**Kick-off: hot-swap fan module for a 1U switch**

Data-centre operators need a plug-in fan module for the rear of a 1U network switch. Several sit side by side. A technician replaces a failed one while the switch runs. We plan 60,000 a year. It is a mid-priced spare: cost counts, but so does a clean swap at the first try.

**Air and power**
- Air enters at the inner end and leaves toward the technician.
- Carry off 100 W of the switch's heat at a 15 K air rise, against 400 Pa.
- One failed motor must not stop the air.
- 12 V, 20 W at most. The switch controls and reads fan speed, and reads the module's identity.
- Ambient 0 to 40 °C. Plastic mouldings to UL 94 V-0.
- The fan keeps the standard 40 mm frame, with M3 holes on a 32 mm square, to suit our test rigs.

**Bay (fixed; mm, seen from outside)**
- Opening 45.6 wide, 42 high; 109 deep from mouth to end stop.
- Level card-edge socket: 1.27 pitch, ten contacts a side, 1.6 card. Centre 5 left of the bay's middle, 11.5 above its floor. The card's tip goes 7 past the stop.
- Key rib on the right wall: 1.5 thick, 2 deep, centred 24.6 above the floor, running 28 out from the stop. It must block an upside-down module.
- Latch window in the right wall: 18 high, centred 21 above the floor, from 98.8 to 106.8 out from the stop.

**Handling**
- In and out along one straight line, with one hand and no tool.
- Release by thumb at 3 to 10 N.
- The handle takes a 60 N pull without lasting damage, released or not.
- Nothing stands more than 30 out of the bay's mouth.
- 220 g at most.

**Safety**
- No 5 mm rod may pass the outlet.
- The module must be earthed to the bay on all four sides, to help the switch pass its emission test.

---

## What the bay and the heat demand

The air needed is 100 W / (1.2 kg/m³ × 1005 J/kgK × 15 K) = 0.0055 m³/s, or 5.5 l/s, against 400 Pa. The handle sees 60 N in two cases: latch released, and latch forgotten. The bay leaves little room round a 40 mm fan: 2.8 mm a side and 1 mm above and below. Walls, latch and earthing must all fit there.

I measure x inward from the fan's outlet face, z up from its axis, and call the latch side the right.

## Two rotors in one duct

| Option | Result at the brief's limits |
|---|---|
| One rotor, 500 Pa shut off, 14.2 l/s free | On a straight-line curve, 500 × (1 − 5.5/14.2) = 306 Pa: too little, and no spare motor |
| Two small rotors side by side | About 19 mm across each; the tip speed of a 36.6 mm rotor at 20,000 rpm then needs about 38,500 rpm. Not a 40 mm frame |
| Two rotors in series, turning opposite ways | 900 × (1 − 5.5/14.2) = 550 Pa. Chosen |

The fan is 40 × 40 × 56 mm. The inlet rotor has five blades, the outlet rotor four. The second rotor takes out the swirl of the first. Each motor has its own driver, so one can run on if the other merely stops.

The motors sit back to back at the joint of two moulded cases, each on three vanes 6.5 mm deep. At 20,000 rpm the inlet rotor excites its mount at 333 Hz, so the motor bases are ribbed. I estimate their rocking mode at 570 Hz with hot resin, still to be tested.

The duct is 37.4 mm at the joint and drafted 0.5°. Against blade tips at 18.3 mm radius this leaves about 0.5 mm, growing to 0.6 mm at the inlet end.

## A tray with a boxed front

A face folded up from the tray's floor would save a piece. But it is held at one fold: 60 N × 20.8 mm on a section 45 × 0.6 mm gives 1250 / 2.7 = 460 MPa, and mild steel yields near 200. So the front is its own box, with roof, floor and sides. It is riveted to both tray walls.

The roof and floor corners fold in as four lugs with tapped M3 collars. Four long screws pull the fan against them, and the fan then ties roof to floor.

The tray is 0.6 mm steel and weighs about 55 g. Sheet of 1.0 mm would add 37 g and take the module past 220 g. Hems stiffen the thin walls' top edges and still leave 41.4 mm between them, so the fan can be lowered in.

On the right, the key slot leaves the wall's tip hanging from the strip above it. That hem therefore runs straight and unbroken from 40 mm ahead of the slot. With a break above the slot, 27 mm from a 10 N load on the tip, the bare sheet would take 10 × 27 / (15.3 × 0.6² / 6), or about 290 MPa, and stay bent, as yield is near 200. With the hem whole, the section at the slot's end has a modulus of about 1.9 mm³, and 10 × 28.5 / 1.9 = 150 MPa. To be tested.

The face has 62 hexagons of 3.75 mm across flats: 62 × 12.2 = 755 mm², about the duct's own ring of 765 mm².

## A latch in 2 mm

A captive M3 thumbscrew with 3 mm of thread takes six turns, which is not one straight movement. A spring leaf beside the box needs no pivot and returns by itself.

The leaf is 0.5 mm hard stainless strip, 10 mm wide, riveted inside the right wall. The box's side is set in to leave it 2.0 mm. Two curled catches stand 1.5 mm out of the wall: 1.2 mm behind the window's edge with the module centred.

With the thumb 36 mm from the leaf's narrow root and EI = 19,800 N·mm², the catches clear at 5.2 N, or 6.6 N if the module lies hard against the right wall. The leaf meets the box at about 8 N. Root stress is then 6 × 8 × 36 / (10 × 0.5²) = 690 MPa, against about 960 at yield. The tab moves about 6 mm. Beyond that, a stop behind it meets the handle, which takes a hard push.

The handle is a U of 4 mm rod beside the tab, so that one hand can press and pull.

## Finding the socket blind

The tray has 0.3 mm of play a side and 0.2 mm above and below. A fixed board would carry that error into the contacts. The board therefore floats on four nylon posts: slots of 4 × 3.2 mm, long across the module, on 3 mm necks give 0.5 mm to each side, and 0.4 mm in height. Round 4 mm holes would also give 0.5 mm along the module, and with 0.3 mm of latch play the card's tip could stop 0.8 mm short. The slots leave 0.1 mm each way. The board can then turn less to follow the socket: 0.2 / 32 is 0.36°, about the 0.6 / 92.5, or 0.37°, that the tray can lie askew.

The wall tips are turned in 20° and the floor's nose is turned up, to find the mouth. The tips stand 0.5 mm ahead of the board's shoulders, so the stop's load goes into the walls, not the board. A 2 mm slot in the right wall passes the key rib; the left wall has none, so an inverted module stops 28 mm short.

## Earthing past the latch

Foam strips in conductive cloth lie on the box's top, bottom and left. The latch occupies the right of the box, so that strip sits on the tray wall, 25.6 mm further in. Three of the four lie in sunk seats, so that the narrow gaps do not crush them. With the module centred, the bay squeezes all four by 36 to 43%.

## Pieces and processes

At 60,000 a year, dies and moulds pay for themselves.

| Piece | Material | Process | What it asks of the shape |
|---|---|---|---|
| Tray | DC01 steel 0.6, zinc plated | Progressive die | One thickness, hems in straight lengths |
| Grille cap (front box) | DC01 steel 0.8, zinc plated | Progressive die | Webs of one thickness, open corners |
| Latch leaf | 301 spring steel 0.5 | Progressive die | Bend radius 2 mm |
| Release tab | PC-ABS V0 | Injection mould, one slide | Draft, cored slot |
| Handle | C10C steel rod | Bent, tapped, powder coated | Straight ends for the threads |
| Cases | PBT-GF30 V0 | Injection mould, four slides | Drafted duct, core pins from both ends |
| Impellers | PBT-GF30 V0 | Two-plate mould | Blades that do not overlap along the axis |
| Board | FR4 1.6 | Etched, parts on one side | Tongue for the socket |
| Gaskets | Foam in conductive cloth | Cut to length | One D section each |

Bought: the motors with drivers and ball bearings, screws with locking patch, six semi-tubular rivets, board posts, and the eight-way header and plug. Eight wires carry supply, ground, speed control and tachometer for each motor. The board's circuit is still to be designed: it needs a fuse for each motor and an identity memory. First the buyer must say what each contact of the socket carries and how the switch reads the identity, and each fuse must be sized to its motor's starting current. The model has only the bare board and its header.

## Order of assembly

1. Press each motor's tube into its case and flare it. Bond each impeller to its rotor cup, balance it and fit it.
2. Lay the leads in their grooves and press the cases together.
3. Screw the handle to the box from inside; push the tab onto the leaf.
4. Slide box, then leaf, into the tray and set the rivets, flush outside.
5. Lower the fan in and drive its four screws from the inner end, while the board is still out.
6. Snap in posts and board, plug in the harness, and stick on gaskets and labels.

## Check against the brief

| Target | Verdict |
|---|---|
| 5.5 l/s at 400 Pa | About 550 Pa estimated; with air entering the fan at 55 °C and 1.08 kg/m³, 810 × (1 − 6.1/14.2) = 460 Pa. To be tested |
| Air after one motor fails | Missed as yet: the drivers are separate, but without fuses a shorted motor can take the supply from both. With the inlet motor stopped, the outlet rotor, with 400 Pa at shut-off, moves air only because the switch's resistance falls with the flow. If neighbouring modules hold 400 Pa, it moves none and needs a stronger motor. Remaining flow to be tested |
| 12 V, 20 W | Met running: 10 + 8 = 18 W. Starting draw and the board's circuit must still be added |
| Speed control and identity | Missed as yet: speed wires reach the board, but its circuit and identity memory are still to be designed |
| 0 to 40 °C | To be tested; the switch's and motors' heat brings the air in the fan to about 58 °C |
| V-0 mouldings | Not shown: walls thin to 2.79 − 1.96 = 0.83 mm at the tips of the inlet case's spigots, blade edges further; the grades' UL cards must give V-0 that thin |
| 40 mm frame, 32 mm hole square | Met: 40 × 40 mm, M3 holes from 3.6 mm, 32 mm apart |
| Bay, key, window | Met in size: 45 × 41.6 mm in 45.6 × 42, slot of 2 on a rib of 1.5, catches 15.7 high in 18. An inverted module's tip overlaps the rib by 0.7 mm at worst; the push that bends it past must be worked out |
| Socket | The board's float covers the tray's side play, and its height play with nothing to spare. Depth missed as yet: the slots' clearance and latch play together can leave the card's tip 0.1 + 0.3 = 0.4 mm short of its 7 mm. Contact to be tested. Before release the buyer must be asked whether contact is sure with the tip 0.4 mm short |
| One hand, one line, no tool | Straight slide, no tool. One hand isn't shown: the rod leaves a finger 15 mm, and the pull against gaskets and socket must be worked out |
| Swap while the switch runs | Missed as yet: the board's circuit must also limit inrush, and the buyer must say which contacts meet first |
| Release 3 to 10 N | Met by calculation: 3.9 to 6.6 N across the module's side play |
| 60 N, released | Handle 76 MPa; 140 to 170 MPa estimated at the box's corner reliefs, yield near 200, but DC01 assures only 140: box and tray need sheet with 200 assured; to be tested |
| 60 N, latched | The leaf is in compression over 17.3 mm; it buckles at π²EI/4L² = 163 N. To be tested |
| 30 mm out of the mouth | Met: 24.5 mm, at the tab |
| 220 g | Met by estimate: 185 g |
| No 5 mm rod | Met: largest vent 3.75 mm across flats |
| Earthed on four sides | Met centred; the right strip falls to 20% squeeze if the module lies hard left, where the strip's maker must confirm contact. Emissions to be tested |
| Mid-priced | Not costed; quotes are needed before release |

Weak spots, still open:
- The right gasket lies deeper than the others, so the seam is not airtight. A lip on the box narrows the channel beside the fan, but some air still returns over the open top. The air test must include this loss; if it costs the 400 Pa, the top needs a seal.
- The catches hold by only 0.9 mm when the module lies hard left; a tolerance sum must show how much of it is sure.
- Out of the bay the wall tips are free; I estimate 1 mm of movement under 10 N on the left, and more on the right, above the key slot. To be tested.

design.py (build123d, millimetres) builds the pieces and their assembly, and ends with product, the parts list, where each made piece names the folder of its shop programs. Its other words: bodies: what moves as one, the first standing still; joins: how the copies of a body hold; joints: a tree, each at 0 in the pose drawn; stops: copies that meet at the end of a range; cables: drawn only; order: each copy with the way it comes from, and how far; show: about six seconds of the product at work; stands: false if it is held, hung or bolted down; mounted: what a wall, door or bench holds; set: formed after fitting; part_of: the larger machine; limbs: a latch, tab or flap that bends as part of its piece; yearly: how many are made in a year; spec: the ratings, loads, sizes and flows of such a product; tools: tool points with their payload. Part 1 of 2:

FILE: design.py
"""Hot-swap fan module for a 1U switch: a counter-rotating fan in a latching steel tray."""
import functools
from math import cos, hypot, radians, sin, tan

from build123d import *


# Tray, cap, leaf and handle share one origin, the middle of the fan's outlet face; x runs toward the card edge.
AXIS_Z = 21.6
NEAR, FAR = -1, 1  # the latch is on the near wall
DRAFT = 0.5

# Fan: standard fan 40, holes on a 32 square
FAN, FAN_CORNER, FAN_HOLES = 40, 4, 32
FAN_HOLE, HOLE_WAIST = 3.6, 12  # the screws float 0.3 where two core pins meet, which takes up the cap's bends
OUTLET_L, INLET_L, FLANGE = 25, 31, 4
FAN_L, FAN_SCREW_L, FAN_WASHER = OUTLET_L + INLET_L, 60, (6, 0.5)
BORE_R, DUCT_R, FLAT_W = 18.7, 20.1, 13
RIB, RIB_EDGE, RIB_FLANGE, INLET_RIB, OUTLET_RIB = 6, 1, 2, 13, 9  # the far upper screw tube is a collar, then a slim rib
PANELS = [((2, 6), 9, 0.2), ((6.5, 47), 10.6, 0.1)]  # sunk in the top: x, width, depth; the labels lie in the second
SLEEVE_D, LEAD_NOTCH = 3.8, 4.2  # the leads run back through the inlet case's flanges
SPIGOT_D, SPIGOT_L, SPIGOT_PLAY = 5.7, 6.7, 0.25
SPIGOT_RIBS, SPIGOT_RIB_W = 3, 0.8
WINDOW, WINDOW_SILL = (4.5, 7.5), 16.5  # the screw tubes run on whole below the sill
HUB_R, BASE_T, BOSS_D, BOSS_L = 10.3, 2.5, 10, 8  # motor base
BASE_RIBS, BASE_RIB_T, BASE_RIM = 6, 1.6, 1.6
VANE_T, VANE_L, LEAD_VANE_T, LEAD_ANGLE, GROOVE = 2.4, 6.5, 4.6, 30, (2.4, 2)  # three vanes, one grooved for the leads
MOTOR_TUBE_D, TUBE_GRIP, TUBE_FLARE, SHAFT_D = 6.5, 0.05, 0.6, 2  # the knurled tube is pressed in to its collar and flared behind the base
CUP_D, CUP_Z, CUP_TAPER, GLUE_GAP = 17.4, (10, 21.5), 0.7, 0.1  # the drawn rotor cup and its seat in the hub share one taper
CUP_RIBS, CUP_RIB_W, CRUSH = 6, 0.8, 0.08  # crush ribs centre the hub while its adhesive sets
HUB_Z, HUB_WALL, HUB_DRAFT, TIP_R = 7.5, 1.8, 1, 18.3
NOSE_POCKETS, NOSE_POCKET_R, NOSE_POCKET = 8, 5.3, (3.2, 0.8)  # for balancing putty in the front plane
SKIRT_POCKET_R, SKIRT_POCKET_W = 9.4, 7  # and between the crush ribs in the rear plane
BLADE_T, AEROFOIL = (2.6, 1.6), (0.75, 1, 1, 0.85, 0.65)  # along the axis at root and tip; its share from nose to tail
INLET_ROTOR = dict(blades=5, span=62, blade_z=(9, 25.2), camber=0.3, aerofoil=AEROFOIL[::-1], end=29.5, nose=3)
OUTLET_ROTOR = dict(blades=4, span=70, blade_z=(9, 21.2), camber=-0.3, aerofoil=AEROFOIL, end=CUP_Z[1] + HUB_WALL, nose=1)

# Tray: the maker's bay of 45.6 x 42, inside 1U, leaves it 0.3 a side and 0.2 above and below
T, BEND_R, HALF_W, HALF_H = 0.6, 0.6, 22.5, 20.8
WALL_IN, WALL_MID, WALL_FOOT = HALF_W - T, HALF_W - T / 2, T + BEND_R - HALF_H
WALL_FRONT, FLOOR_X, FLOOR_END = -1.5, (0.3, 89), (20.4, 90.2)
NOSE_X, NOSE_W, NOSE_L, NOSE_RISE = 90.6, 22, 2.8, 40  # the floor's nose is turned up to climb the bay's sill
HEM_R, HEM_LEG, RELIEF = 0.3, 2.4, 0.65
HEM_Z = HALF_H - HEM_R - T
KNEES, TAPER, HEM_END = (65, 73), 17, 89.5  # the far hem takes the curve in straight lengths; the near one runs unbroken past the key slot
FRONT_HEM, HEM_START = (0.5, 12), {NEAR: 23, FAR: 11}
LEAD_IN_X, LEAD_IN, TIP_X, TIP_Z = 91, 20, 93, (-16.5, 13.8)
SLOT_X, SLOT_Z, SLOT_W, SLOT_FLARE = (63.5, 88), 3.6, 2, 3
NOTCH_X, NOTCH_W = 3.4, 11.2
SEAT_X, SEAT_L, SEAT_DEPTH, SEAT_Z, SEAT_RELIEF = 17.5, 9, 0.6, -15.4, 1.4
LABEL_AT, LABEL, LABEL_SEAT = (50.5, -11.5), (39, 10, 2), 0.2
DIMPLE_D, DIMPLE_H, POST_HOLE = 4.8, 1, 3.2

# Rivets
RIVET_D, RIVET_HOLE, RIVET_FLARE = 2.5, 2.6, 4
EAR_HOLE = 2.9  # takes up the bends between the cap's ears
RIVET_X, CAP_RIVET_Z, LEAF_RIVET_Z = {NEAR: 8, FAR: 4}, 13.1, 4.2
CAP_RIVETS = [(side, RIVET_X[side], z) for side in (NEAR, FAR) for z in (CAP_RIVET_Z, -CAP_RIVET_Z)]
LEAF_RIVETS = [(NEAR, RIVET_X[NEAR], z) for z in (LEAF_RIVET_Z, -LEAF_RIVET_Z)]

# Grille cap
CAP_T, CAP_R, CAP_FRONT, CAP_HALF_W, CAP_HALF_H, CAP_SIDE_H = 0.8, 0.5, -15.5, 20, 20.6, 19.1
CAP_CORNER = (18.6, 19)  # corner reliefs begin here
CAP_SEAT_X, CAP_SEAT_L, CAP_SEAT_DEPTH, CAP_RAMP = -8.1, 7.5, 0.4, 1.1
JOG_X, JOG, LIP_L = -1, 60, 1.6
EAR_X, EAR_Z = {NEAR: 12, FAR: 10}, (9.1, 16.9)
ROOF_END, LUG_RELIEF = -0.1, (1, -1.8)
LUG_Y, LUG_END, LUG_BORE = (11, 19.2), 12.4, 19  # the roof's corners fold down as lugs for the fan screws
M3, COLLAR_H = 3, 1  # a tapped collar is drawn from each lug
SIDE_HEX, SIDE_PITCH, SIDE_ROWS, SIDE_HEX_X = 3.1, 3.95, 4, -7.85
FACE_HEX, FACE_PITCH, FACE_ROWS, HANDLE_LAND = 3.75, 4.55, 4, 5  # no vent is centred within HANDLE_LAND of the handle's feet

# Latch
LEAF_T, LEAF_W, ROOT_W = 0.5, 10, 17
LEAF_R = 2  # hard strip takes no tighter bend
LEAF_STEP_X, LEAF_KNEE_X, LEAF_END_Y, LEAF_END_X = (3, 0.8), (-18.5, -21.3), -14.85, -38.5
ROOT_X, BLADE_X, BLADE_W = (3.8, 12), -23, 13
CATCH_X, CATCH_TIP, CATCH_BEND, CATCH_FLAT = (-13.5, -7.5), 1, 40, 1.6  # the catches stand 1.5 out of the wall and draw back 1.7
CATCH_HEEL = 0.6  # share of the bend at which the ramp begins, inside the bay's clearance
BARB_X, BARB_L, BARB_W, BARB_RISE, BARB_GAP = -36.5, 10, 3, 8, 0.8  # the strip is full hard
LATCH_SWING = 6.4
TAB_X, TAB_L, TAB_W, TAB_T, TAB_WALL = -23.5, 17, 16.4, 3.7, 1.2
TAB_PLAY, TAB_CHANNEL = 0.18, 1.15
TAB_RIB_Y, TAB_RIB_W, TAB_GRIP = 5.6, 0.8, 0.04  # crush ribs in the slot grip the leaf
STOP_X, STOP_H = -12, 2.8  # a cross behind the tab meets the handle just after the leaf meets the cap
RIDGE_X, RIDGE_PITCH, RIDGE_CHORD, RIDGE_BOW, RIDGE_W, RIDGE_H = -4, 4.4, 11.5, 2.3, 0.7, 0.3

# Handle
ROD_D, HANDLE_Z, HANDLE_X, HANDLE_R = 4, 16, -32.5, 5
HANDLE_THREAD, HANDLE_TAP, HANDLE_CORE, HANDLE_DRILL, HANDLE_HOLE = 2.5, 6.5, 2.05, 8, 2.9

# Gaskets: width, height, length. The bay squeezes them by 36 to 43%
TOP_GASKET, WALL_GASKET = (6.2, 1.4, 36.5), (7, 1.5, 36)
FAR_GASKET, FAR_GASKET_TOP = (6.2, 4.4, 37.5), 17

# Labels, blank
FILM, ARROW, ARROW_X, MARKER, MARKER_X = 0.1, (23.5, 4.2, 6.2, 7.2), 7.3, (11.6, 10.4), 41

# Board: card edge of 1.27 pitch, 1.6 thick, 2 x 10 fingers
BOARD_T, BOARD_Z, BOARD_X, BOARD_W = 1.6, -10.5, (60, TIP_X - 0.5), 40.8  # the walls, not its shoulders, meet the bay's stop
TONGUE_Y, TONGUE_W, TONGUE_TIP, TONGUE_RELIEF = 5, 13.4, 100, (2, 1.5)
TONGUE_CHAMFER, BEVEL, BEVEL_L = 0.8, 20, 1.1
FINGERS, FINGER_PITCH, FINGER_W, FINGER_X = 10, 1.27, 0.95, 94.4
POSTS = [(86, 16), (86, -16), (64, 8), (64, -16)]
BOARD_HOLE, BOARD_SLOT, POST_NECK, BOARD_LIFT = 4, 3.2, 3, 0.4  # slots across the module: the board follows the socket sideways but keeps its depth
HEADER_AT, HEADER, PLUG, WAYS, WAY_PITCH = (70.8, 16.5), (13.5, 4.4, 5.2), (12, 2.8, 5.5), 8, 1.5
PLUG_Z = BOARD_Z + BOARD_T + 1.5

SQUARE = [(a * FAN_HOLES / 2, b * FAN_HOLES / 2) for a in (1, -1) for b in (1, -1)]


def sheet(points, t, r):
    """The section of a sheet t thick whose middle follows the points, bent to an inside radius r."""
    with BuildSketch() as section:
        with BuildLine():
            FilletPolyline(*points, radius=r + t / 2)
        trace(line_width=t)
    return section.sketch


def between(x, y, z):
    """A block between two values on each axis."""
    return Solid.make_box(*(abs(b - a) for a, b in (x, y, z)), Plane((min(x), min(y), min(z))))


def wall_plane(side, y=HALF_W):
    """The plane of a wall, drawn on in x and z."""
    return Plane.XZ.offset(-side * y)


def hems(side):
    """Start and end of each length of hem, on the line where it leaves the wall."""
    knee = Vector(KNEES[1], HEM_Z - (KNEES[1] - KNEES[0]) * tan(radians(TAPER / 2)))
    end = Vector(HEM_END, knee.Y - (HEM_END - KNEES[1]) * tan(radians(TAPER)))
    turns = [Vector(HEM_START[side], HEM_Z), *([] if side == NEAR else [Vector(KNEES[0], HEM_Z), knee]), end]
    runs = [(Vector(FRONT_HEM[0], HEM_Z), Vector(FRONT_HEM[1], HEM_Z))] if side == NEAR else []
    for a, b in zip(turns, turns[1:]):
        gap = (b - a).normalized() * RELIEF / 2
        runs.append((a if a is turns[0] else a + gap, b if b is end else b - gap))
    return runs


def wall_outline(side):
    """A wall from the side, without its hems."""
    top = [(p.X, p.Y) for run in hems(side) for p in run]
    rear = [(LEAD_IN_X - 0.5, top[-1][1] - 0.3), (TIP_X - 1, TIP_Z[1]), (TIP_X, TIP_Z[1] - 0.8)]
    if side == NEAR:
        low, high = SLOT_Z - SLOT_W / 2, SLOT_Z + SLOT_W / 2
        rear += [(TIP_X, high + SLOT_FLARE), (SLOT_X[1], high), (SLOT_X[0], high), (SLOT_X[0], low),
                 (SLOT_X[1], low), (LEAD_IN_X - 0.5, low - 2), (TIP_X - 0.6, low - 2), (TIP_X, low - SLOT_FLARE)]
        front = [(WALL_FRONT, -NOTCH_W / 2), (NOTCH_X, -NOTCH_W / 2), (NOTCH_X, NOTCH_W / 2), (WALL_FRONT, NOTCH_W / 2)]
    else:
        front = []
    return [(FLOOR_X[0], WALL_FOOT), (FLOOR_X[0], WALL_FOOT + 0.6), (WALL_FRONT, WALL_FOOT + 1.6), *front,
            (WALL_FRONT, HEM_Z - 2), (FRONT_HEM[0] - 0.6, HEM_Z), *top, *rear,
            (TIP_X, TIP_Z[0]), (FLOOR_X[1], WALL_FOOT + 1), (FLOOR_X[1], WALL_FOOT)]


CHANNEL = [(-WALL_MID, WALL_FOOT + 1), (-WALL_MID, T / 2 - HALF_H), (WALL_MID, T / 2 - HALF_H), (WALL_MID, WALL_FOOT + 1)]
NOSE = [(FLOOR_X[1], T / 2 - HALF_H), (NOSE_X, T / 2 - HALF_H), (NOSE_X + NOSE_L * cos(radians(NOSE_RISE)), T / 2 - HALF_H + NOSE_L * sin(radians(NOSE_RISE)))]


def make_tray():
    floor, inside = -HALF_H, T - HALF_H
    with BuildPart() as tray:
        with BuildSketch(Plane.YZ.offset(FLOOR_X[0])):
            add(sheet(CHANNEL, T, BEND_R))
        extrude(amount=FLOOR_X[1] - FLOOR_X[0])
        add(between((FLOOR_X[1], FLOOR_END[1]), (-FLOOR_END[0], FLOOR_END[0]), (floor, inside)))
        with BuildSketch(Plane.XZ):
            add(sheet(NOSE, T, BEND_R))
        extrude(amount=NOSE_W / 2, both=True)
        for side in (NEAR, FAR):
            # Wall, its end turned in to find the bay
            tip = (LEAD_IN_X + 4, side * (WALL_MID - 4 * tan(radians(LEAD_IN))))
            with BuildPart():
                with BuildSketch():
                    add(sheet([(WALL_FRONT, side * WALL_MID), (LEAD_IN_X, side * WALL_MID), tip], T, BEND_R))
                extrude(amount=HALF_H, both=True)
                with BuildSketch(wall_plane(side)):
                    Polygon(*wall_outline(side), align=None)
                extrude(amount=3, both=True, mode=Mode.INTERSECT)
            # Hems, folded inward
            for a, b in hems(side):
                along = Vector(b.X - a.X, 0, b.Y - a.Y)
                across = Plane((a.X, side * (WALL_IN - HEM_R), a.Y), x_dir=(0, 1, 0), z_dir=along)
                with BuildSketch(across):
                    Circle(HEM_R + T)
                    Circle(HEM_R, mode=Mode.SUBTRACT)
                    split(bisect_by=Plane.XZ, keep=Keep.BOTTOM)
                    with Locations((-side * (HEM_R + T / 2), -HEM_LEG / 2)):
                        Rectangle(T, HEM_LEG)
                extrude(amount=along.length)
        # Sunk seat for the wall gasket, with a relief under it
        x0, x1, d = SEAT_X - SEAT_L / 2, SEAT_X + SEAT_L / 2, SEAT_DEPTH
        for y, mode in ((WALL_IN, Mode.ADD), (HALF_W, Mode.SUBTRACT)):
            with BuildSketch(Plane.XY.offset(SEAT_Z)):
                Polygon((x0, -y), (x1, -y), (x1 - d, d - y), (x0 + d, d - y), align=None)
            extrude(amount=HEM_Z - SEAT_Z, mode=mode)
        add(between((x0, x1), (-HALF_W, -WALL_IN), (SEAT_Z - SEAT_RELIEF, SEAT_Z)), mode=Mode.SUBTRACT)
        # Sunk seat for the serial label, and dimples that keep the posts' barbs off the bay's floor
        for y, mode in ((WALL_IN, Mode.ADD), (HALF_W, Mode.SUBTRACT)):
            with BuildSketch(wall_plane(NEAR, y)), Locations(LABEL_AT):
                RectangleRounded(LABEL[0] + 1 + 2 * LABEL_SEAT, LABEL[1] + 1 + 2 * LABEL_SEAT, LABEL[2] + LABEL_SEAT)
            extrude(amount=-LABEL_SEAT, taper=45, mode=mode)
        for z, mode in ((inside, Mode.ADD), (floor, Mode.SUBTRACT)):
            with Locations(*[(x, y, z + DIMPLE_H / 2) for x, y in POSTS]):
                Cone(DIMPLE_D / 2 + DIMPLE_H, DIMPLE_D / 2, DIMPLE_H, mode=mode)
        with Locations(*[(x, y, inside + DIMPLE_H) for x, y in POSTS]):
            Hole(POST_HOLE / 2, 2)
        with Locations(*[rivet_seat(*rivet) for rivet in CAP_RIVETS + LEAF_RIVETS]):
            CounterSinkHole(RIVET_HOLE / 2, RIVET_FLARE / 2, 1, 120)
    return tray.part


def rivet_seat(side, x, z):
    return Plane((x, side * HALF_W, z), x_dir=(1, 0, 0), z_dir=(0, side, 0)).location


SEAT_TOP = CAP_HALF_H - CAP_SEAT_DEPTH


def cap_roof():
    """The middle of the sheet in x and z, from the centre of the face over the roof and down a lug."""
    face, roof, seat = CAP_FRONT + CAP_T / 2, CAP_HALF_H - CAP_T / 2, SEAT_TOP - CAP_T / 2
    a, b = CAP_SEAT_X - CAP_SEAT_L / 2, CAP_SEAT_X + CAP_SEAT_L / 2
    return [(face, 0), (face, roof), (a - CAP_RAMP, roof), (a, seat), (b, seat), (b + CAP_RAMP, roof), (-CAP_T / 2, roof), (-CAP_T / 2, LUG_END)]


def cap_side(side):
    """The middle of the sheet in x and y, from the centre of the face along a side and out to its ears."""
    face, y, ear = CAP_FRONT + CAP_T / 2, CAP_HALF_W - CAP_T / 2, WALL_IN - CAP_T / 2
    step = (ear - y) / tan(radians(JOG))
    return [(face, 0), (face, side * y), (JOG_X, side * y), (JOG_X + step, side * ear), (EAR_X[side], side * ear)]


CAP_LIP = [*cap_side(NEAR)[:3], (JOG_X + LIP_L * cos(radians(JOG)), CAP_T / 2 - CAP_HALF_W - LIP_L * sin(radians(JOG)))]


def honeycomb(counts, pitch, rows):
    """Centres of staggered rows about the origin; counts holds the holes in each row."""
    return [((i - (n - 1) / 2) * pitch, (j - (len(counts) - 1) / 2) * rows) for j, n in enumerate(counts) for i in range(n)]


SIDE_VENTS = [(SIDE_HEX_X + x, z) for x, z in honeycomb([2, 3] * 4 + [2], SIDE_PITCH, SIDE_ROWS)]
FACE_VENTS = [(y, z) for y, z in honeycomb([8, 7] * 4 + [8], FACE_PITCH, FACE_ROWS) if hypot(y, abs(z) - HANDLE_Z) > HANDLE_LAND]


def make_grille_cap():
    bent = CAP_T + CAP_R
    with BuildPart() as cap:
        # Roof with its gasket seat; its middle runs on flat to the fan, its corners fold down as lugs
        with BuildSketch(Plane.XZ):
            add(sheet(cap_roof(), CAP_T, CAP_R))
        extrude(amount=CAP_HALF_W, both=True)
        middle = LUG_Y[0] - LUG_RELIEF[0]
        add(between((LUG_RELIEF[1], 0), (-LUG_Y[0], LUG_Y[0]), (LUG_END, CAP_HALF_H)), mode=Mode.SUBTRACT)
        add(between((LUG_RELIEF[1], ROOF_END), (-middle, middle), (CAP_HALF_H - CAP_T, CAP_HALF_H)))
        with BuildSketch(Plane.YZ):
            Circle(LUG_BORE)
        extrude(amount=-CAP_T, mode=Mode.SUBTRACT)
        for side in (NEAR, FAR):
            add(between((-CAP_T, 0), (side * LUG_Y[1], side * CAP_HALF_W), (LUG_END, CAP_HALF_H - bent)), mode=Mode.SUBTRACT)
            add(between((CAP_FRONT, CAP_FRONT + bent), (side * CAP_CORNER[0], side * CAP_HALF_W), (0, CAP_HALF_H)), mode=Mode.SUBTRACT)
        # Sides, whose ears step out to the tray's walls; the leaf lies between the near ears
        with BuildPart():
            for points, (z0, z1) in ((cap_side(FAR), (0, CAP_SIDE_H)), (CAP_LIP, (0, CAP_SIDE_H)), (cap_side(NEAR), EAR_Z)):
                with BuildSketch(Plane.XY.offset(z0)):
                    add(sheet(points, CAP_T, CAP_R))
                extrude(amount=z1 - z0)
            add(between((CAP_FRONT, CAP_FRONT + bent), (-CAP_HALF_W, CAP_HALF_W), (CAP_CORNER[1], CAP_HALF_H)), mode=Mode.SUBTRACT)
        mirror(about=Plane.XY)
        with BuildSketch(Plane.YZ.offset(-CAP_T)), Locations(*SQUARE):
            Circle((M3 + CAP_T) / 2)
        extrude(amount=-COLLAR_H)
        with Locations(Plane.YZ), Locations(*SQUARE):
            Hole(M3 / 2, CAP_T + COLLAR_H)
        with BuildSketch(Plane.YZ.offset(CAP_FRONT)):
            with Locations(*FACE_VENTS):
                RegularPolygon(FACE_HEX / 2, 6, major_radius=False, rotation=30)
            with Locations((0, HANDLE_Z), (0, -HANDLE_Z)):
                Circle(HANDLE_HOLE / 2)
        extrude(amount=CAP_T, mode=Mode.SUBTRACT)
        with BuildSketch(wall_plane(NEAR, CAP_HALF_W)), Locations(*SIDE_VENTS):
            RegularPolygon(SIDE_HEX / 2, 6, major_radius=False, rotation=30)
        extrude(amount=-CAP_T, mode=Mode.SUBTRACT)
        with Locations(*[rivet_seat(*rivet) for rivet in CAP_RIVETS]):
            Hole(EAR_HOLE / 2, 2)
    return cap.part


ROOT_Y, ARM_Y = LEAF_T / 2 - WALL_IN, LEAF_T / 2 - HALF_W
LEAF = [(ROOT_X[1], ROOT_Y), (LEAF_STEP_X[0], ROOT_Y), (LEAF_STEP_X[1], ARM_Y), (LEAF_KNEE_X[0], ARM_Y), (LEAF_KNEE_X[1], LEAF_END_Y), (LEAF_END_X, LEAF_END_Y)]

LEAF_EDGE = [(ROOT_X[1], ROOT_W / 2), (ROOT_X[0], ROOT_W / 2), (ROOT_X[0], LEAF_W / 2), (BLADE_X, LEAF_W / 2), (BLADE_X, BLADE_W / 2),
             (LEAF_END_X + 1, BLADE_W / 2), (LEAF_END_X, BLADE_W / 2 - 1)]
CATCH_ARC = radians(CATCH_BEND) * (LEAF_R + LEAF_T / 2)
BARB = [(BARB_X - 1, LEAF_END_Y), (BARB_X, LEAF_END_Y), (BARB_X + BARB_L * cos(radians(BARB_RISE)), LEAF_END_Y + BARB_L * sin(radians(BARB_RISE)))]

def catch():
    """A wing curled out from the leaf's upper edge: a ramp toward the bay, a square face toward the handle."""
    full, run = CATCH_X[1] - CATCH_X[0], (1 - CATCH_HEEL) * CATCH_ARC
    with BuildPart() as wing:
        with BuildSketch(Plane.XY.offset(LEAF_W / 2)), Locations((CATCH_X[0], -HALF_W)):
            Rectangle(full, LEAF_T, align=Align.MIN)
        revolve(axis=Axis((0, -HALF_W - LEAF_R, LEAF_W / 2), (1, 0, 0)), revolution_arc=CATCH_HEEL * CATCH_BEND)
        for stations in ([(CATCH_HEEL, 0), ((1 + CATCH_HEEL) / 2, 0), (1, 0)], [(1, 0), (1, CATCH_FLAT)]):
            for share, beyond in stations:
                gone = ((share - CATCH_HEEL) * CATCH_ARC + beyond) / (run + CATCH_FLAT)
                with BuildSketch(Plane(Pos(CATCH_X[0], -HALF_W - LEAF_R, LEAF_W / 2) * Rot(X=share * CATCH_BEND) * Pos(0, LEAF_R, beyond))):
                    Rectangle(full - gone * (full - CATCH_TIP), LEAF_T, align=Align.MIN)
            loft()
    return wing.part


def make_latch_leaf():
    with BuildPart() as leaf:
        with BuildSketch():
            add(sheet(LEAF, LEAF_T, LEAF_R))
        extrude(amount=ROOT_W / 2)
        with BuildSketch(Plane.XZ):
            Polygon((ROOT_X[1], 0), *LEAF_EDGE, (LEAF_END_X, 0), align=None)
        extrude(amount=HALF_W, mode=Mode.INTERSECT)
        add(catch())
        mirror(about=Plane.XY)
        # Sprung barb that keeps the tab on
        reach = BARB_W / 2 + BARB_GAP
        add(between((BARB_X - BARB_GAP, BARB_X + BARB_L + BARB_GAP), (LEAF_END_Y - 1, LEAF_END_Y + 1), (-reach, reach)), mode=Mode.SUBTRACT)
        with BuildSketch():
            add(sheet(BARB, LEAF_T, LEAF_R))
        extrude(amount=BARB_W / 2, both=True)
        with Locations(*[rivet_seat(*rivet) for rivet in LEAF_RIVETS]):
            Hole(RIVET_HOLE / 2, 2)
    return leaf.part


# The tab's origin is the middle of its mouth; the thumb's face looks along +z.
TAB_FACE = TAB_WALL + LEAF_T / 2
TAB_BACK = TAB_FACE - TAB_T
TAB_SLOT = TAB_X - LEAF_END_X + 2 * TAB_PLAY


def tab_slot():
    """The room for the leaf, with a channel that lets its barb in, and ribs that grip both its faces."""
    with BuildPart() as slot:
        for width, low in ((BLADE_W + 0.6, -LEAF_T / 2 - TAB_PLAY), (BLADE_W - 3, -TAB_CHANNEL)):
            with BuildSketch(Plane.YZ):
                Polygon((-width / 2, low), (width / 2, low), (width / 2, LEAF_T / 2 + TAB_PLAY), (-width / 2, LEAF_T / 2 + TAB_PLAY), align=None)
            extrude(amount=-TAB_SLOT, taper=DRAFT)
        grip = (LEAF_T - TAB_GRIP) / 2
        for way in (1, -1):
            with BuildSketch(Plane.XZ.offset(TAB_RIB_Y), Plane.XZ.offset(-TAB_RIB_Y)):
                Polygon((0, way), (-3, way * grip), (-TAB_SLOT, way * grip), (-TAB_SLOT, way), align=None)
            extrude(amount=TAB_RIB_W / 2, both=True, mode=Mode.SUBTRACT)
    return slot.part


def make_release_tab():
    with BuildPart() as tab:
        for depth in (TAB_FACE, TAB_BACK):
            with BuildSketch() as outline:
                Rectangle(TAB_L, TAB_W, align=(Align.MAX, Align.CENTER))
                fillet(outline.vertices().group_by(Axis.X)[0], 1.5)
            extrude(amount=depth, taper=2)
        for rim in (0, -1):
            fillet([e for e in tab.edges().group_by(Axis.Z)[rim] if e.center().X < -1], 0.9)
        with BuildSketch(Plane.XY.offset(TAB_FACE)):
            for i in range(3):
                x = RIDGE_X - i * RIDGE_PITCH
                SlotArc(Edge.make_three_point_arc((x, RIDGE_CHORD / 2), (x - RIDGE_BOW, 0), (x, -RIDGE_CHORD / 2)), RIDGE_W)
        extrude(amount=RIDGE_H)
        add(tab_slot(), mode=Mode.SUBTRACT)
        # Window for the barb, and the stop
        barb = BARB_X + BARB_L - TAB_X
        add(between((barb - 5, barb), (-2, 2), (TAB_BACK, -0.5)), mode=Mode.SUBTRACT)
        for foot, crest in (((7, 1.2), (5, 1)), ((1.2, 12), (1, 2))):
            for z, size in ((TAB_BACK, foot), (TAB_BACK - STOP_H, crest)):
                with BuildSketch(Plane.XY.offset(z)), Locations((STOP_X, 0)):
                    Rectangle(*size)
            loft()
    return tab.part


def make_handle():
    with BuildPart() as handle:
        with BuildLine(Plane.XZ):
            FilletPolyline((CAP_FRONT, HANDLE_Z), (HANDLE_X, HANDLE_Z), (HANDLE_X, -HANDLE_Z), (CAP_FRONT, -HANDLE_Z), radius=HANDLE_R)
        with BuildSketch(Plane.YZ.offset(CAP_FRONT)), Locations((0, HANDLE_Z)):
            Circle(ROD_D / 2)
        sweep()
        with Locations(Plane.YZ.offset(CAP_FRONT)), Locations((0, HANDLE_Z), (0, -HANDLE_Z)):
            Hole(HANDLE_THREAD / 2, HANDLE_TAP)
            Hole(HANDLE_CORE / 2, HANDLE_DRILL)
    return handle.part


def gasket_section(width, height):
    """A low D of foam in conductive cloth, on its taped face."""
    with BuildSketch() as section:
        with BuildLine():
            Polyline((-width / 2, height / 3), (-width / 2, 0), (width / 2, 0), (width / 2, height / 3))
            ThreePointArc((width / 2, height / 3), (0, height), (-width / 2, height / 3))
        make_face()
    return section.sketch


def gasket(width, height, length):
    with BuildPart() as strip:
        with BuildSketch(Plane.XZ):
            add(gasket_section(width, height))
        extrude(amount=length / 2, both=True)
    return strip.part


def make_top_gasket():
    return gasket(*TOP_GASKET)


def make_wall_gasket():
    return gasket(*WALL_GASKET)


def make_far_gasket():
    return gasket(*FAR_GASKET)


ARROW_OUTLINE = [(0, 0), (ARROW[2], -ARROW[3] / 2), (ARROW[2], -ARROW[1] / 2), (ARROW[0], -ARROW[1] / 2),
                 (ARROW[0], ARROW[1] / 2), (ARROW[2], ARROW[1] / 2), (ARROW[2], ARROW[3] / 2)]


def make_airflow_label():
    with BuildPart() as label:
        with BuildSketch():
            Polygon(*ARROW_OUTLINE, align=None)
        extrude(amount=FILM)
    return label.part


def make_top_label():
    with BuildPart() as label:
        with BuildSketch():
            Rectangle(*MARKER)
        extrude(amount=FILM)
    return label.part


def make_serial_label():
    with BuildPart() as label:
        with BuildSketch():
            RectangleRounded(*LABEL)
        extrude(amount=FILM)
    return label.part


# Cases, motors and impellers stand on the joint between the cases, with the fan's axis along z.
def taper_pin(d, z0, z1):
    """A core pin that would be d across at z = 0 and widens with z."""
    r0, r1 = (d / 2 + z * tan(radians(DRAFT)) for z in (z0, z1))
    return Solid.make_cone(r0, r1, z1 - z0, Plane.XY.offset(z0))


def screw_hole(tip, mouth):
    """The core pin of a screw hole, which widens from its tip to the mouth."""
    return Plane((0, 0, tip), z_dir=(0, 0, mouth - tip)) * taper_pin(FAN_HOLE, 0, abs(mouth - tip))


def waist(slim):
    """The section between the flanges: duct, four flats and four screw tubes, the far upper one slim or full."""
    with BuildSketch() as section:
        Circle(DUCT_R)
        with PolarLocations(0, 2, angular_range=180):
            Rectangle(FAN + 1, FLAT_W)
        Rectangle(FAN, FAN, mode=Mode.INTERSECT)
        with Locations(*SQUARE[slim:]):
            Circle(FAN_CORNER)
        with BuildSketch() as corner, Locations(SQUARE[0]):
            if slim:
                Rectangle(RIB, RIB)
                chamfer(corner.vertices(), RIB_EDGE)
            else:
                Rectangle(FAN_CORNER, FAN_CORNER, align=(Align.MAX, Align.MIN))
                chamfer(corner.vertices().group_by(Axis.Y)[-1].sort_by(Axis.X)[0], RIB_EDGE)
    return section.sketch


def fan_case(length, rib, way):
    """way is 1 for the inlet case and -1 for the outlet case, which is built as its mirror image."""
    with BuildPart() as case:
        with BuildSketch(Plane.XY, Plane.XY.offset(length - FLANGE)):
            RectangleRounded(FAN, FAN, FAN_CORNER)
        extrude(amount=FLANGE)
        add(between((FLAT_W / 2, FAN), (FLAT_W / 2, FAN), (length - FLANGE, length - RIB_FLANGE)), mode=Mode.SUBTRACT)
        for z0, z1, slim in ((FLANGE, rib, False), (rib, length - RIB_FLANGE, True)):
            with BuildSketch(Plane.XY.offset(z0)):
                add(waist(slim))
            extrude(amount=z1 - z0)
        add(taper_pin(2 * BORE_R, 0, length), mode=Mode.SUBTRACT)
        for (x0, x1), width, depth in PANELS:
            add(between((-width / 2, width / 2), (FAN / 2 - depth, FAN), (way * (x0 - OUTLET_L), way * (x1 - OUTLET_L))), mode=Mode.SUBTRACT)
        # Ribbed motor base on three vanes
        with BuildSketch():
            Circle(HUB_R)
        extrude(amount=VANE_L, taper=1)
        with BuildSketch(Plane.XY.offset(VANE_L)):
            Circle(HUB_R - BASE_RIM)
        extrude(amount=BASE_T - VANE_L, taper=1, mode=Mode.SUBTRACT)
        with BuildSketch(), PolarLocations(HUB_R - BASE_RIM / 2, BASE_RIBS, LEAD_ANGLE + 180 / BASE_RIBS):
            Rectangle(HUB_R - BOSS_D / 2, BASE_RIB_T, align=(Align.MAX, Align.CENTER))
        extrude(amount=VANE_L, taper=1)
        for i, width in enumerate((LEAD_VANE_T, VANE_T, VANE_T)):
            with BuildSketch(), Locations(Rot(Z=LEAD_ANGLE + 120 * i) * Pos(HUB_R - BASE_RIM, 0)):
                Rectangle(BORE_R + 0.8 - HUB_R + BASE_RIM, width, align=(Align.MIN, Align.CENTER))
            extrude(amount=VANE_L, taper=2)
        with BuildSketch():
            Circle(BOSS_D / 2)
        extrude(amount=BOSS_L, taper=1)
        add(tube_seat(), mode=Mode.SUBTRACT)
        add(lead_groove(), mode=Mode.SUBTRACT)
    return case.part


def tube_seat():
    """The bore for the motor's tube, countersunk for its flare."""
    r, flare = (MOTOR_TUBE_D - TUBE_GRIP) / 2, MOTOR_TUBE_D / 2 + TUBE_FLARE
    return turned((0, 0), (flare + 0.2, 0), (r, flare + 0.2 - r), (r, BOSS_L), (0, BOSS_L))


def lead_groove():
    """The way of the leads: through the motor base, and along a vane to the far side."""
    with BuildPart() as groove:
        add(between((BOSS_D / 2 + 1, FAN * 0.7), (-GROOVE[0] / 2, GROOVE[0] / 2), (0, GROOVE[1])))
        add(between((BOSS_D / 2 + 1, HUB_R - BASE_RIM - 0.2), (-GROOVE[0] / 2, GROOVE[0] / 2), (0, BASE_T)))
    return groove.part.rotate(Axis.Z, LEAD_ANGLE)


SLEEVE_Y, SLEEVE_Z = ((DUCT_R + LEAD_NOTCH / 2) * part(radians(LEAD_ANGLE)) for part in (cos, sin))


def spigot():
    """A peg with crush ribs that hold the cases together until their screws are in."""
    with BuildPart() as peg:
        with PolarLocations(0, SPIGOT_RIBS, 90):
            add(between((0, SPIGOT_D), (-SPIGOT_RIB_W / 2, SPIGOT_RIB_W / 2), (-WINDOW[0], 0)))
        add(taper_pin(SPIGOT_D + SPIGOT_PLAY + CRUSH, -SPIGOT_L, 0), mode=Mode.INTERSECT)
        add(taper_pin(SPIGOT_D, -SPIGOT_L, 0))
    return peg.part


@functools.cache
def make_inlet_case():
    with BuildPart() as case:
        add(fan_case(INLET_L, INLET_RIB, 1))
        with BuildSketch():
            with Locations((SLEEVE_Y - LEAD_NOTCH / 2, SLEEVE_Z)):
                SlotOverall(2 * LEAD_NOTCH, LEAD_NOTCH, align=(Align.MIN, Align.CENTER))
            Circle(DUCT_R + 0.1, mode=Mode.SUBTRACT)
        extrude(amount=INLET_L, mode=Mode.SUBTRACT)
        with Locations(*SQUARE):
            add(spigot())
            for mouth in (INLET_L, -SPIGOT_L):
                add(screw_hole(HOLE_WAIST, mouth), mode=Mode.SUBTRACT)
    return case.part


def socket():
    """The room for a spigot of the inlet case."""
    return taper_pin(SPIGOT_D + SPIGOT_PLAY, -SPIGOT_L, 0).mirror(Plane.XY)


@functools.cache
def make_outlet_case():
    with BuildPart() as case:
        add(fan_case(OUTLET_L, OUTLET_RIB, -1))
        with Locations(*SQUARE):
            add(socket(), mode=Mode.SUBTRACT)
            add(screw_hole(SPIGOT_L, OUTLET_L), mode=Mode.SUBTRACT)
        # Windows in the screw tubes show the spigots
        with BuildSketch(Plane.XY.offset(WINDOW[0])):
            with Locations(*SQUARE):
                Rectangle(2 * FAN_CORNER + 0.4, 2 * FAN_CORNER + 0.4)
            Rectangle(2 * FAN, 2 * WINDOW_SILL, mode=Mode.SUBTRACT)
            Circle(DUCT_R, mode=Mode.SUBTRACT)
        extrude(amount=WINDOW[1] - WINDOW[0], mode=Mode.SUBTRACT)
    return case.part.mirror(Plane.XY)


def blade_rows(span, blade_z, camber, **_):
    """Angle and height of a blade's middle at five places; it steepens toward its trailing edge."""
    steps = [i / 4 for i in range(5)]
    return [(span * u, blade_z[0] + (blade_z[1] - blade_z[0]) * (u + camber * u * (1 - u))) for u in steps]


def under_blade(**shape):
    """What lies under a blade's middle, seen along the axis; its tall end leans, so that steel shuts on a slope."""
    with BuildPart() as wedge:
        for i, (angle, z) in enumerate(blade_rows(**shape)):
            with BuildSketch(Plane(Rot(Z=angle) * Pos(HUB_R - 0.8, 0, z) * Rot(X=90 + 0.75 * i))):
                Rectangle(TIP_R - HUB_R + 3, z - HUB_Z + 1, align=(Align.MIN, Align.MAX))
        loft()
    return wedge.part


def impeller(blades, aerofoil, end, nose, **shape):
    lean = (end - HUB_Z) * tan(radians(HUB_DRAFT))
    with BuildPart() as rotor:
        with BuildSketch(Plane.XZ) as hub:
            Polygon((0, HUB_Z), (HUB_R, HUB_Z), (HUB_R - lean, end), (0, end), align=None)
            fillet(hub.vertices().sort_by_distance((HUB_R, end))[0], nose)
        revolve(axis=Axis.Z)
        with BuildPart(mode=Mode.PRIVATE) as blade:
            for (angle, z), share in zip(blade_rows(**shape), aerofoil):
                inner, outer = (share * t / 2 for t in BLADE_T)
                with BuildSketch(Plane.XZ.rotated((0, 0, angle))):
                    Polygon((HUB_R - 1, z - inner), (TIP_R + 1, z - outer), (TIP_R + 1, z + outer), (HUB_R - 1, z + inner), align=None)
            loft()
            Cylinder(TIP_R, 2 * end, mode=Mode.INTERSECT)
        # Under each blade the hub is drafted the other way, for the core
        with BuildPart(mode=Mode.PRIVATE) as root:
            add(under_blade(**shape))
            add(turned((0, HUB_Z), (HUB_R + 0.1, HUB_Z), (HUB_R + 0.1 + lean, end), (0, end)), mode=Mode.INTERSECT)
        with PolarLocations(0, blades):
            add(blade.part)
            add(root.part)
        add(hub_room(end, nose), mode=Mode.SUBTRACT)
        with BuildSketch(Plane.XY.offset(end)), PolarLocations(NOSE_POCKET_R, NOSE_POCKETS):
            Circle(NOSE_POCKET[0] / 2)
        extrude(amount=-NOSE_POCKET[1], taper=5, mode=Mode.SUBTRACT)
    return rotor.part


def cup_radius(z):
    return CUP_D / 2 + (CUP_Z[1] - z) * tan(radians(CUP_TAPER))


def hub_room(end, nose):
    """The inside of a hub: the ribbed seat of the rotor cup, the pockets in its skirt, and the hollow of a long nose."""
    mouth, seat = cup_radius(HUB_Z), cup_radius(CUP_Z[1])
    hollow = [(seat - 0.5, CUP_Z[1]), (seat - 0.7, end - nose + 0.5), (HUB_R - nose, end - HUB_WALL)] if end > CUP_Z[1] + HUB_WALL else []
    with BuildPart() as room:
        add(turned((0, HUB_Z), (mouth + GLUE_GAP, HUB_Z), (seat + GLUE_GAP, CUP_Z[1]), *hollow, (0, end - HUB_WALL)))
        with BuildPart(mode=Mode.PRIVATE) as rib:
            with BuildSketch(Plane.XZ):
                Polygon((mouth - CRUSH / 2, HUB_Z), (HUB_R, HUB_Z), (HUB_R, CUP_Z[1]), (seat - CRUSH / 2, CUP_Z[1]), align=None)
            extrude(amount=CUP_RIB_W / 2, both=True)
        with PolarLocations(0, CUP_RIBS):
            add(rib.part, mode=Mode.SUBTRACT)
        with BuildSketch(Plane.XY.offset(HUB_Z)):
            with PolarLocations(SKIRT_POCKET_R, CUP_RIBS, 180 / CUP_RIBS):
                Rectangle(3, SKIRT_POCKET_W, align=(Align.MAX, Align.CENTER))
            Circle(SKIRT_POCKET_R, mode=Mode.INTERSECT)
        extrude(amount=CUP_Z[0] - HUB_Z, taper=HUB_DRAFT)
    return room.part


@functools.cache
def make_inlet_impeller():
    return impeller(**INLET_ROTOR)


@functools.cache
def make_outlet_impeller():
    return impeller(**OUTLET_ROTOR).mirror(Plane.XY)


def turned(*profile):
    with BuildPart() as part:
        with BuildSketch(Plane.XZ):
            Polygon(*profile, align=None)
        revolve(axis=Axis.Z)
    return part.part


def make_motor_stator():
    """Bearing tube as flared, driver board and wound stack of the bought motor"""
    tube, bore = MOTOR_TUBE_D / 2, SHAFT_D / 2 + 0.02
    flare = [(bore, 1.2), (tube - 0.5, 1.2), (tube, 0.2), (tube + TUBE_FLARE, 0.2), (tube, 0.2 + TUBE_FLARE)]
    return turned(*flare, (tube, BOSS_L), (8.2, BOSS_L), (8.2, BOSS_L + 1), (4, BOSS_L + 1),
                  (4, CUP_Z[0] + 1), (6.8, CUP_Z[0] + 1), (6.8, CUP_Z[1] - 2), (bore, CUP_Z[1] - 2))


def make_motor_rotor():
    """Shaft, and cup with its magnet ring"""
    return turned((0, 1), (SHAFT_D / 2, 1), (SHAFT_D / 2, CUP_Z[1] - 1), (7.1, CUP_Z[1] - 1), (7.1, CUP_Z[0]),
                  *[(cup_radius(z), z) for z in CUP_Z], (0, CUP_Z[1]))


def make_board():
    with BuildPart() as board:
        with BuildSketch() as outline:
            with Locations((BOARD_X[0], 0)):
                Rectangle(BOARD_X[1] - BOARD_X[0], BOARD_W, align=(Align.MIN, Align.CENTER))
            with Locations((BOARD_X[1], TONGUE_Y)):
                Rectangle(2 * TONGUE_RELIEF[1], TONGUE_W + 2 * TONGUE_RELIEF[0], mode=Mode.SUBTRACT)
                Rectangle(2 * (TONGUE_TIP - BOARD_X[1]), TONGUE_W)
            fillet(outline.vertices().filter_by(lambda v: v.X < FINGER_X), 0.6)
            chamfer(outline.vertices().group_by(Axis.X)[-1], TONGUE_CHAMFER)
            with Locations(*POSTS):
                SlotOverall(BOARD_HOLE, BOARD_SLOT, rotation=90, mode=Mode.SUBTRACT)
        extrude(amount=BOARD_T)
    return board.part


def make_board_post():
    """Nylon post on the dimple's top at z = 0; the split barb below and the sprung wings above are drawn solid"""
    foot, neck, seat = POST_HOLE / 2 - 0.05, POST_NECK / 2, BOARD_Z + HALF_H - T - DIMPLE_H
    top, wing = seat + BOARD_T + BOARD_LIFT, BOARD_HOLE / 2 + 0.7
    with BuildPart() as post:
        add(turned((0, -1.5), (1.2, -1.5), (1.9, -T - 0.05), (foot, -T - 0.05), (foot, 0), (2.2, 0), (2.2, seat - 1), (2.8, seat - 1), (2.8, seat),
                   (neck, seat), (neck, top + 3), (0.3, top + 6.2), (0, top + 6.2)))
        with BuildSketch(Plane.YZ), Locations((0, top)):
            Trapezoid(2 * wing, 3, 65, align=(Align.CENTER, Align.MIN))
        extrude(amount=0.6, both=True)
    return post.part


def rivet(grip):
    """Semi-tubular rivet as set: its hollow end is flared flush in the wall at z = 0, its head lies inside."""
    r, flare = RIVET_D / 2, RIVET_FLARE / 2
    sink = (flare - r) / tan(radians(60))
    return turned((0, -0.9), (r - 0.4, -0.8), (r - 0.2, -0.25), (flare - 0.4, 0), (flare, 0), (r, -sink), (r, -grip),
                  (2.3, -grip), (2.3, -grip - 0.6), (0, -grip - 0.6))


def make_cap_rivet():
    return rivet(T + CAP_T)


def make_leaf_rivet():
    return rivet(T + LEAF_T)


def pan_screw(d, length, head, high):
    """ISO 7045, bearing on z = 0."""
    with BuildPart() as screw:
        add(turned((0, -length), (d / 2, -length), (d / 2, 0), (head / 2, 0), (head / 2, high * 0.45), (head * 0.3, high), (0, high)))
        with BuildSketch(Plane.XY.offset(high)):
            Rectangle(d, d / 5)
            Rectangle(d / 5, d)
        extrude(amount=-high / 2, mode=Mode.SUBTRACT)
    return screw.part


def make_fan_screw():
    """With its captive washer, which bears on z = 0."""
    with BuildPart() as screw:
        Cylinder(FAN_WASHER[0] / 2, FAN_WASHER[1], align=(Align.CENTER, Align.CENTER, Align.MIN))
        with Locations((0, 0, FAN_WASHER[1])):
            add(pan_screw(M3, FAN_SCREW_L, 5.6, 2.4))
    return screw.part


def make_handle_screw():
    return pan_screw(HANDLE_THREAD, 6, 5, 2.1)

def make_header():
    """Upright surface-mount header; its contacts run down the near face to their pads."""
    with BuildPart() as header:
        Box(*HEADER, align=(Align.CENTER, Align.CENTER, Align.MIN))
        with Locations((0, 0, PLUG_Z - BOARD_Z - BOARD_T)):
            Box(PLUG[0] + 0.1, PLUG[1] - 0.04, PLUG[2], align=(Align.CENTER, Align.CENTER, Align.MIN), mode=Mode.SUBTRACT)
        with Locations((0, -HEADER[1] / 2, 0)), GridLocations(WAY_PITCH, 0, WAYS, 1):
            Box(0.5, 0.3, HEADER[2] - 0.5, align=(Align.CENTER, Align.MAX, Align.MIN))
            Box(0.5, 1.5, 0.3, align=(Align.CENTER, Align.MAX, Align.MIN))
    return header.part


def make_plug():
    with BuildPart() as plug:
        Box(*PLUG, align=(Align.CENTER, Align.CENTER, Align.MIN))
        with Locations((0, 0, PLUG[2])):
            Box(PLUG[0] + 1, PLUG[1] + 0.6, 1, align=(Align.CENTER, Align.CENTER, Align.MAX))
            with GridLocations(WAY_PITCH, 0, WAYS, 1):
                Box(1.2, 1.4, 2, mode=Mode.SUBTRACT)
    return plug.part


if __name__ == "__main__":
    up = Location((0, 0, AXIS_Z))
    joint = up * Plane.YZ.offset(OUTLET_L).location
    reverse = joint * Rot(Y=180)
    stator, rotor, top_gasket = make_motor_stator(), make_motor_rotor(), make_top_gasket()
    assembly = Compound(children=[
        up * make_tray(),  # Tray-1
        up * make_grille_cap(),  # Grille cap-1
        up * make_latch_leaf(),  # Latch leaf-1
        up * Location((TAB_X, LEAF_END_Y, 0), (90, 0, 0)) * make_release_tab(),  # Release tab-1
        up * make_handle(),  # Handle-1
        *[up * Location((CAP_FRONT + CAP_T, 0, z), (0, 90, 0)) * make_handle_screw() for z in (HANDLE_Z, -HANDLE_Z)],  # Handle screw
        *[up * rivet_seat(*place) * make_cap_rivet() for place in CAP_RIVETS],  # Cap rivet
        *[up * rivet_seat(*place) * make_leaf_rivet() for place in LEAF_RIVETS],  # Leaf rivet
        up * Location((CAP_SEAT_X, 0, SEAT_TOP)) * top_gasket,  # Top gasket-1
        up * Location((CAP_SEAT_X, 0, -SEAT_TOP), (180, 0, 0)) * top_gasket,  # Bottom gasket-1
        up * Location((SEAT_X, SEAT_DEPTH - HALF_W, HEM_Z - WALL_GASKET[2] / 2), (90, 0, 0)) * make_wall_gasket(),  # Wall gasket-1
        up * Location((CAP_SEAT_X, CAP_HALF_W, FAR_GASKET_TOP - FAR_GASKET[2] / 2), (-90, 0, 0)) * make_far_gasket(),  # Far gasket-1
        joint * make_inlet_case(),  # Inlet case-1
        joint * make_outlet_case(),  # Outlet case-1
        joint * stator,  # Inlet motor stator-1
        joint * rotor,  # Inlet motor rotor-1
        reverse * stator,  # Outlet motor stator-1
        reverse * rotor,  # Outlet motor rotor-1
        joint * make_inlet_impeller(),  # Inlet impeller-1
        joint * make_outlet_impeller(),  # Outlet impeller-1
        *[joint * Location((y, z, INLET_L)) * make_fan_screw() for y, z in SQUARE],  # Fan screw
        up * Location((0, 0, BOARD_Z)) * make_board(),  # Board-1
        *[up * Location((x, y, T + DIMPLE_H - HALF_H)) * make_board_post() for x, y in POSTS],  # Board post
        up * Location((*HEADER_AT, BOARD_Z + BOARD_T)) * make_header(),  # Header-1
        up * Location((*HEADER_AT, PLUG_Z)) * make_plug(),  # Plug-1
        up * Location((ARROW_X, 0, FAN / 2 - PANELS[1][2])) * make_airflow_label(),  # Airflow label-1
        up * Location((MARKER_X, 0, FAN / 2 - PANELS[1][2])) * make_top_label(),  # Top label-1
        up * Location((LABEL_AT[0], LABEL_SEAT - HALF_W, LABEL_AT[1]), (90, 0, 0)) * make_serial_label(),  # Serial label-1
    ])


def on_lead_vane(radius, x):
    return [x, radius * cos(radians(LEAD_ANGLE)), AXIS_Z + radius * sin(radians(LEAD_ANGLE))]


# Four leads from each motor (supply and ground of AWG 24, PWM and tachometer of AWG 28) run in one sleeve to the plug
SLEEVE = [["frame", [OUTLET_L + 3, SLEEVE_Y, AXIS_Z + SLEEVE_Z], [1, 0, 0]], ["frame", [FAN_L, SLEEVE_Y, AXIS_Z + SLEEVE_Z], [1, 0, 0]],
          ["frame", [67, 17, AXIS_Z + 11], [1, -0.2, -0.3]], ["frame", [72, HEADER_AT[1], AXIS_Z + 1.5], [-0.3, 0, -1]]]
OUTWARD = [0, cos(radians(LEAD_ANGLE)), sin(radians(LEAD_ANGLE))]
LEADS = [{"d": 1.1 if i < 4 else 0.8, "finish": f"{colour} plastic", "through": [
    ["frame", on_lead_vane(7, OUTLET_L + way * BOSS_L), [-way, 0, 0]], ["frame", on_lead_vane(HUB_R, OUTLET_L + way * GROOVE[1] / 2), OUTWARD],
    ["frame", on_lead_vane(DUCT_R, OUTLET_L + way * GROOVE[1] / 2), OUTWARD], *SLEEVE,
    ["frame", [HEADER_AT[0] + (i - (WAYS - 1) / 2) * WAY_PITCH, HEADER_AT[1], AXIS_Z + PLUG_Z + PLUG[2] - 1], [0, 0, -1]]]}
    for i, (way, colour) in enumerate([(1, "black"), (-1, "black"), (1, "white"), (-1, "yellow"), (1, "blue"), (1, "grey"), (-1, "brown"), (-1, "green")])]

STEEL = {"material": "steel DC01", "finish": "zinc steel"}
FAN_RESIN = {"material": "PBT-GF30 V0", "finish": "#2a2a2c plastic"}
CLOTH = {"material": "foam", "finish": "#9a9a9a fabric"}  # foam in plated cloth, on conductive tape
STICKER = {"material": "PET", "finish": "white plastic"}
# The two stages work in series: together they give 30 CFM free and 900 Pa shut off
INLET_MOTOR = "fan motor 12 V 10 W 20000 rpm, brushless, with driver, ball bearings and knurled bearing tube, for 30 CFM 500 Pa"
OUTLET_MOTOR = "fan motor 12 V 8 W 17000 rpm, brushless, with driver, ball bearings and knurled bearing tube, for 30 CFM 400 Pa"
FAN_AXIS = {"type": "hinge", "on": "frame", "at": [OUTLET_L, 0, AXIS_Z], "axis": [1, 0, 0]}


def put(*copies, way, travel):
    return {"put": list(copies), "from": list(way), "travel": travel}


def stage(name, way):
    """The stator is pressed in and flared first. Hub and cup are joined aside and balanced in two planes to G6.3 (0.04 g mm),
    with putty in the hub's pockets; then the shaft goes into its bearings and takes its retaining ring."""
    rotor = {"group": f"{name} rotor", "steps": [{"put": [f"{name} motor rotor-1"]}, put(f"{name} impeller-1", way=way, travel=25)]}
    return {"group": f"{name} stage", "steps": [{"put": [f"{name} case-1"]}, put(f"{name} motor stator-1", way=way, travel=35),
                                                rotor, put(f"@{name} rotor", way=way, travel=35)]}


FRONT, REAR, ABOVE = (-1, 0, 0), (1, 0, 0), (0, 0, 1)
BOARD_POSTS = [f"Board post-{i + 1}" for i in range(len(POSTS))]

product = {
    "name": "Hot-swap fan module",
    "yearly": 60000,
    "part_of": "1U network switch",
    "stands": False,
    "mounted": ["Tray-1"],
    "pieces": {
        "Tray": {"folder": "tray", **STEEL},
        "Grille cap": {"folder": "grille_cap", **STEEL},
        "Latch leaf": {"folder": "latch_leaf", "material": "stainless spring steel 301", "finish": "stainless steel"},
        "Release tab": {"folder": "release_tab", "material": "PC-ABS V0", "finish": "#7d2f5e plastic"},
        "Handle": {"folder": "handle", "material": "cold-heading steel C10C", "finish": "black paint"},
        "Top gasket": {"folder": "top_gasket", **CLOTH},
        "Bottom gasket": {"folder": "top_gasket", **CLOTH},
        "Wall gasket": {"folder": "wall_gasket", **CLOTH},
        "Far gasket": {"folder": "far_gasket", **CLOTH},
        "Inlet case": {"folder": "inlet_case", **FAN_RESIN},
        "Outlet case": {"folder": "outlet_case", **FAN_RESIN},
        "Inlet impeller": {"folder": "inlet_impeller", **FAN_RESIN},
        "Outlet impeller": {"folder": "outlet_impeller", **FAN_RESIN},
        "Board": {"folder": "board", "material": "FR4", "finish": "#2f8a55 plastic"},
        "Airflow label": {"folder": "airflow_label", **STICKER},
        "Top label": {"folder": "top_label", **STICKER},
        "Serial label": {"folder": "serial_label", **STICKER},
        "Inlet motor stator": {"bought": INLET_MOTOR, "material": "steel", "finish": "copper", "grams": 10, "set": True},
        "Inlet motor rotor": {"bought": INLET_MOTOR, "material": "steel", "finish": "zinc steel", "grams": 8},
        "Outlet motor stator": {"bought": OUTLET_MOTOR, "material": "steel", "finish": "copper", "grams": 10, "set": True},
        "Outlet motor rotor": {"bought": OUTLET_MOTOR, "material": "steel", "finish": "zinc steel", "grams": 8},
        # The fan screws are set to 0.3 Nm, which past their patch gives 250 N: 15 MPa under each washer
        "Fan screw": {"bought": "pan head screw DIN 7985 M3 x 60 with captive washer and nylon locking patch", "material": "steel", "finish": "zinc steel",
                      "grams": 3, "threads": [{"male": True, "d": M3, "pitch": 0.5, "from": [0, 0, 0], "to": [0, 0, FAN_WASHER[1] - FAN_SCREW_L]}]},
        "Handle screw": {"bought": "ISO7045 M2.5x6 with nylon locking patch"},
        "Cap rivet": {"bought": "semi-tubular rivet 2.5 x 2.5, flat head", "material": "steel", "finish": "nickel", "grams": 0.15, "set": True},
        "Leaf rivet": {"bought": "semi-tubular rivet 2.5 x 2.5, flat head, set on a thinner stack", "material": "steel", "finish": "nickel", "grams": 0.15, "set": True},
        "Board post": {"bought": "nylon snap-in board post, push pin 3.2 x 8.7", "material": "PA6 V0", "finish": "#d8dcd0 plastic", "grams": 0.25},
        "Header": {"bought": "wire-to-board connector header, Pico-SPOX, 8 ways, 1.5 pitch, 2.5 A", "material": "PA6 V0", "finish": "#e8e6de plastic", "grams": 0.4},
        "Plug": {"bought": "crimp plug with friction lock, Pico-SPOX, 8 ways, 1.5 pitch, 2.5 A", "material": "PA6 V0", "finish": "white plastic", "grams": 0.3},
    },
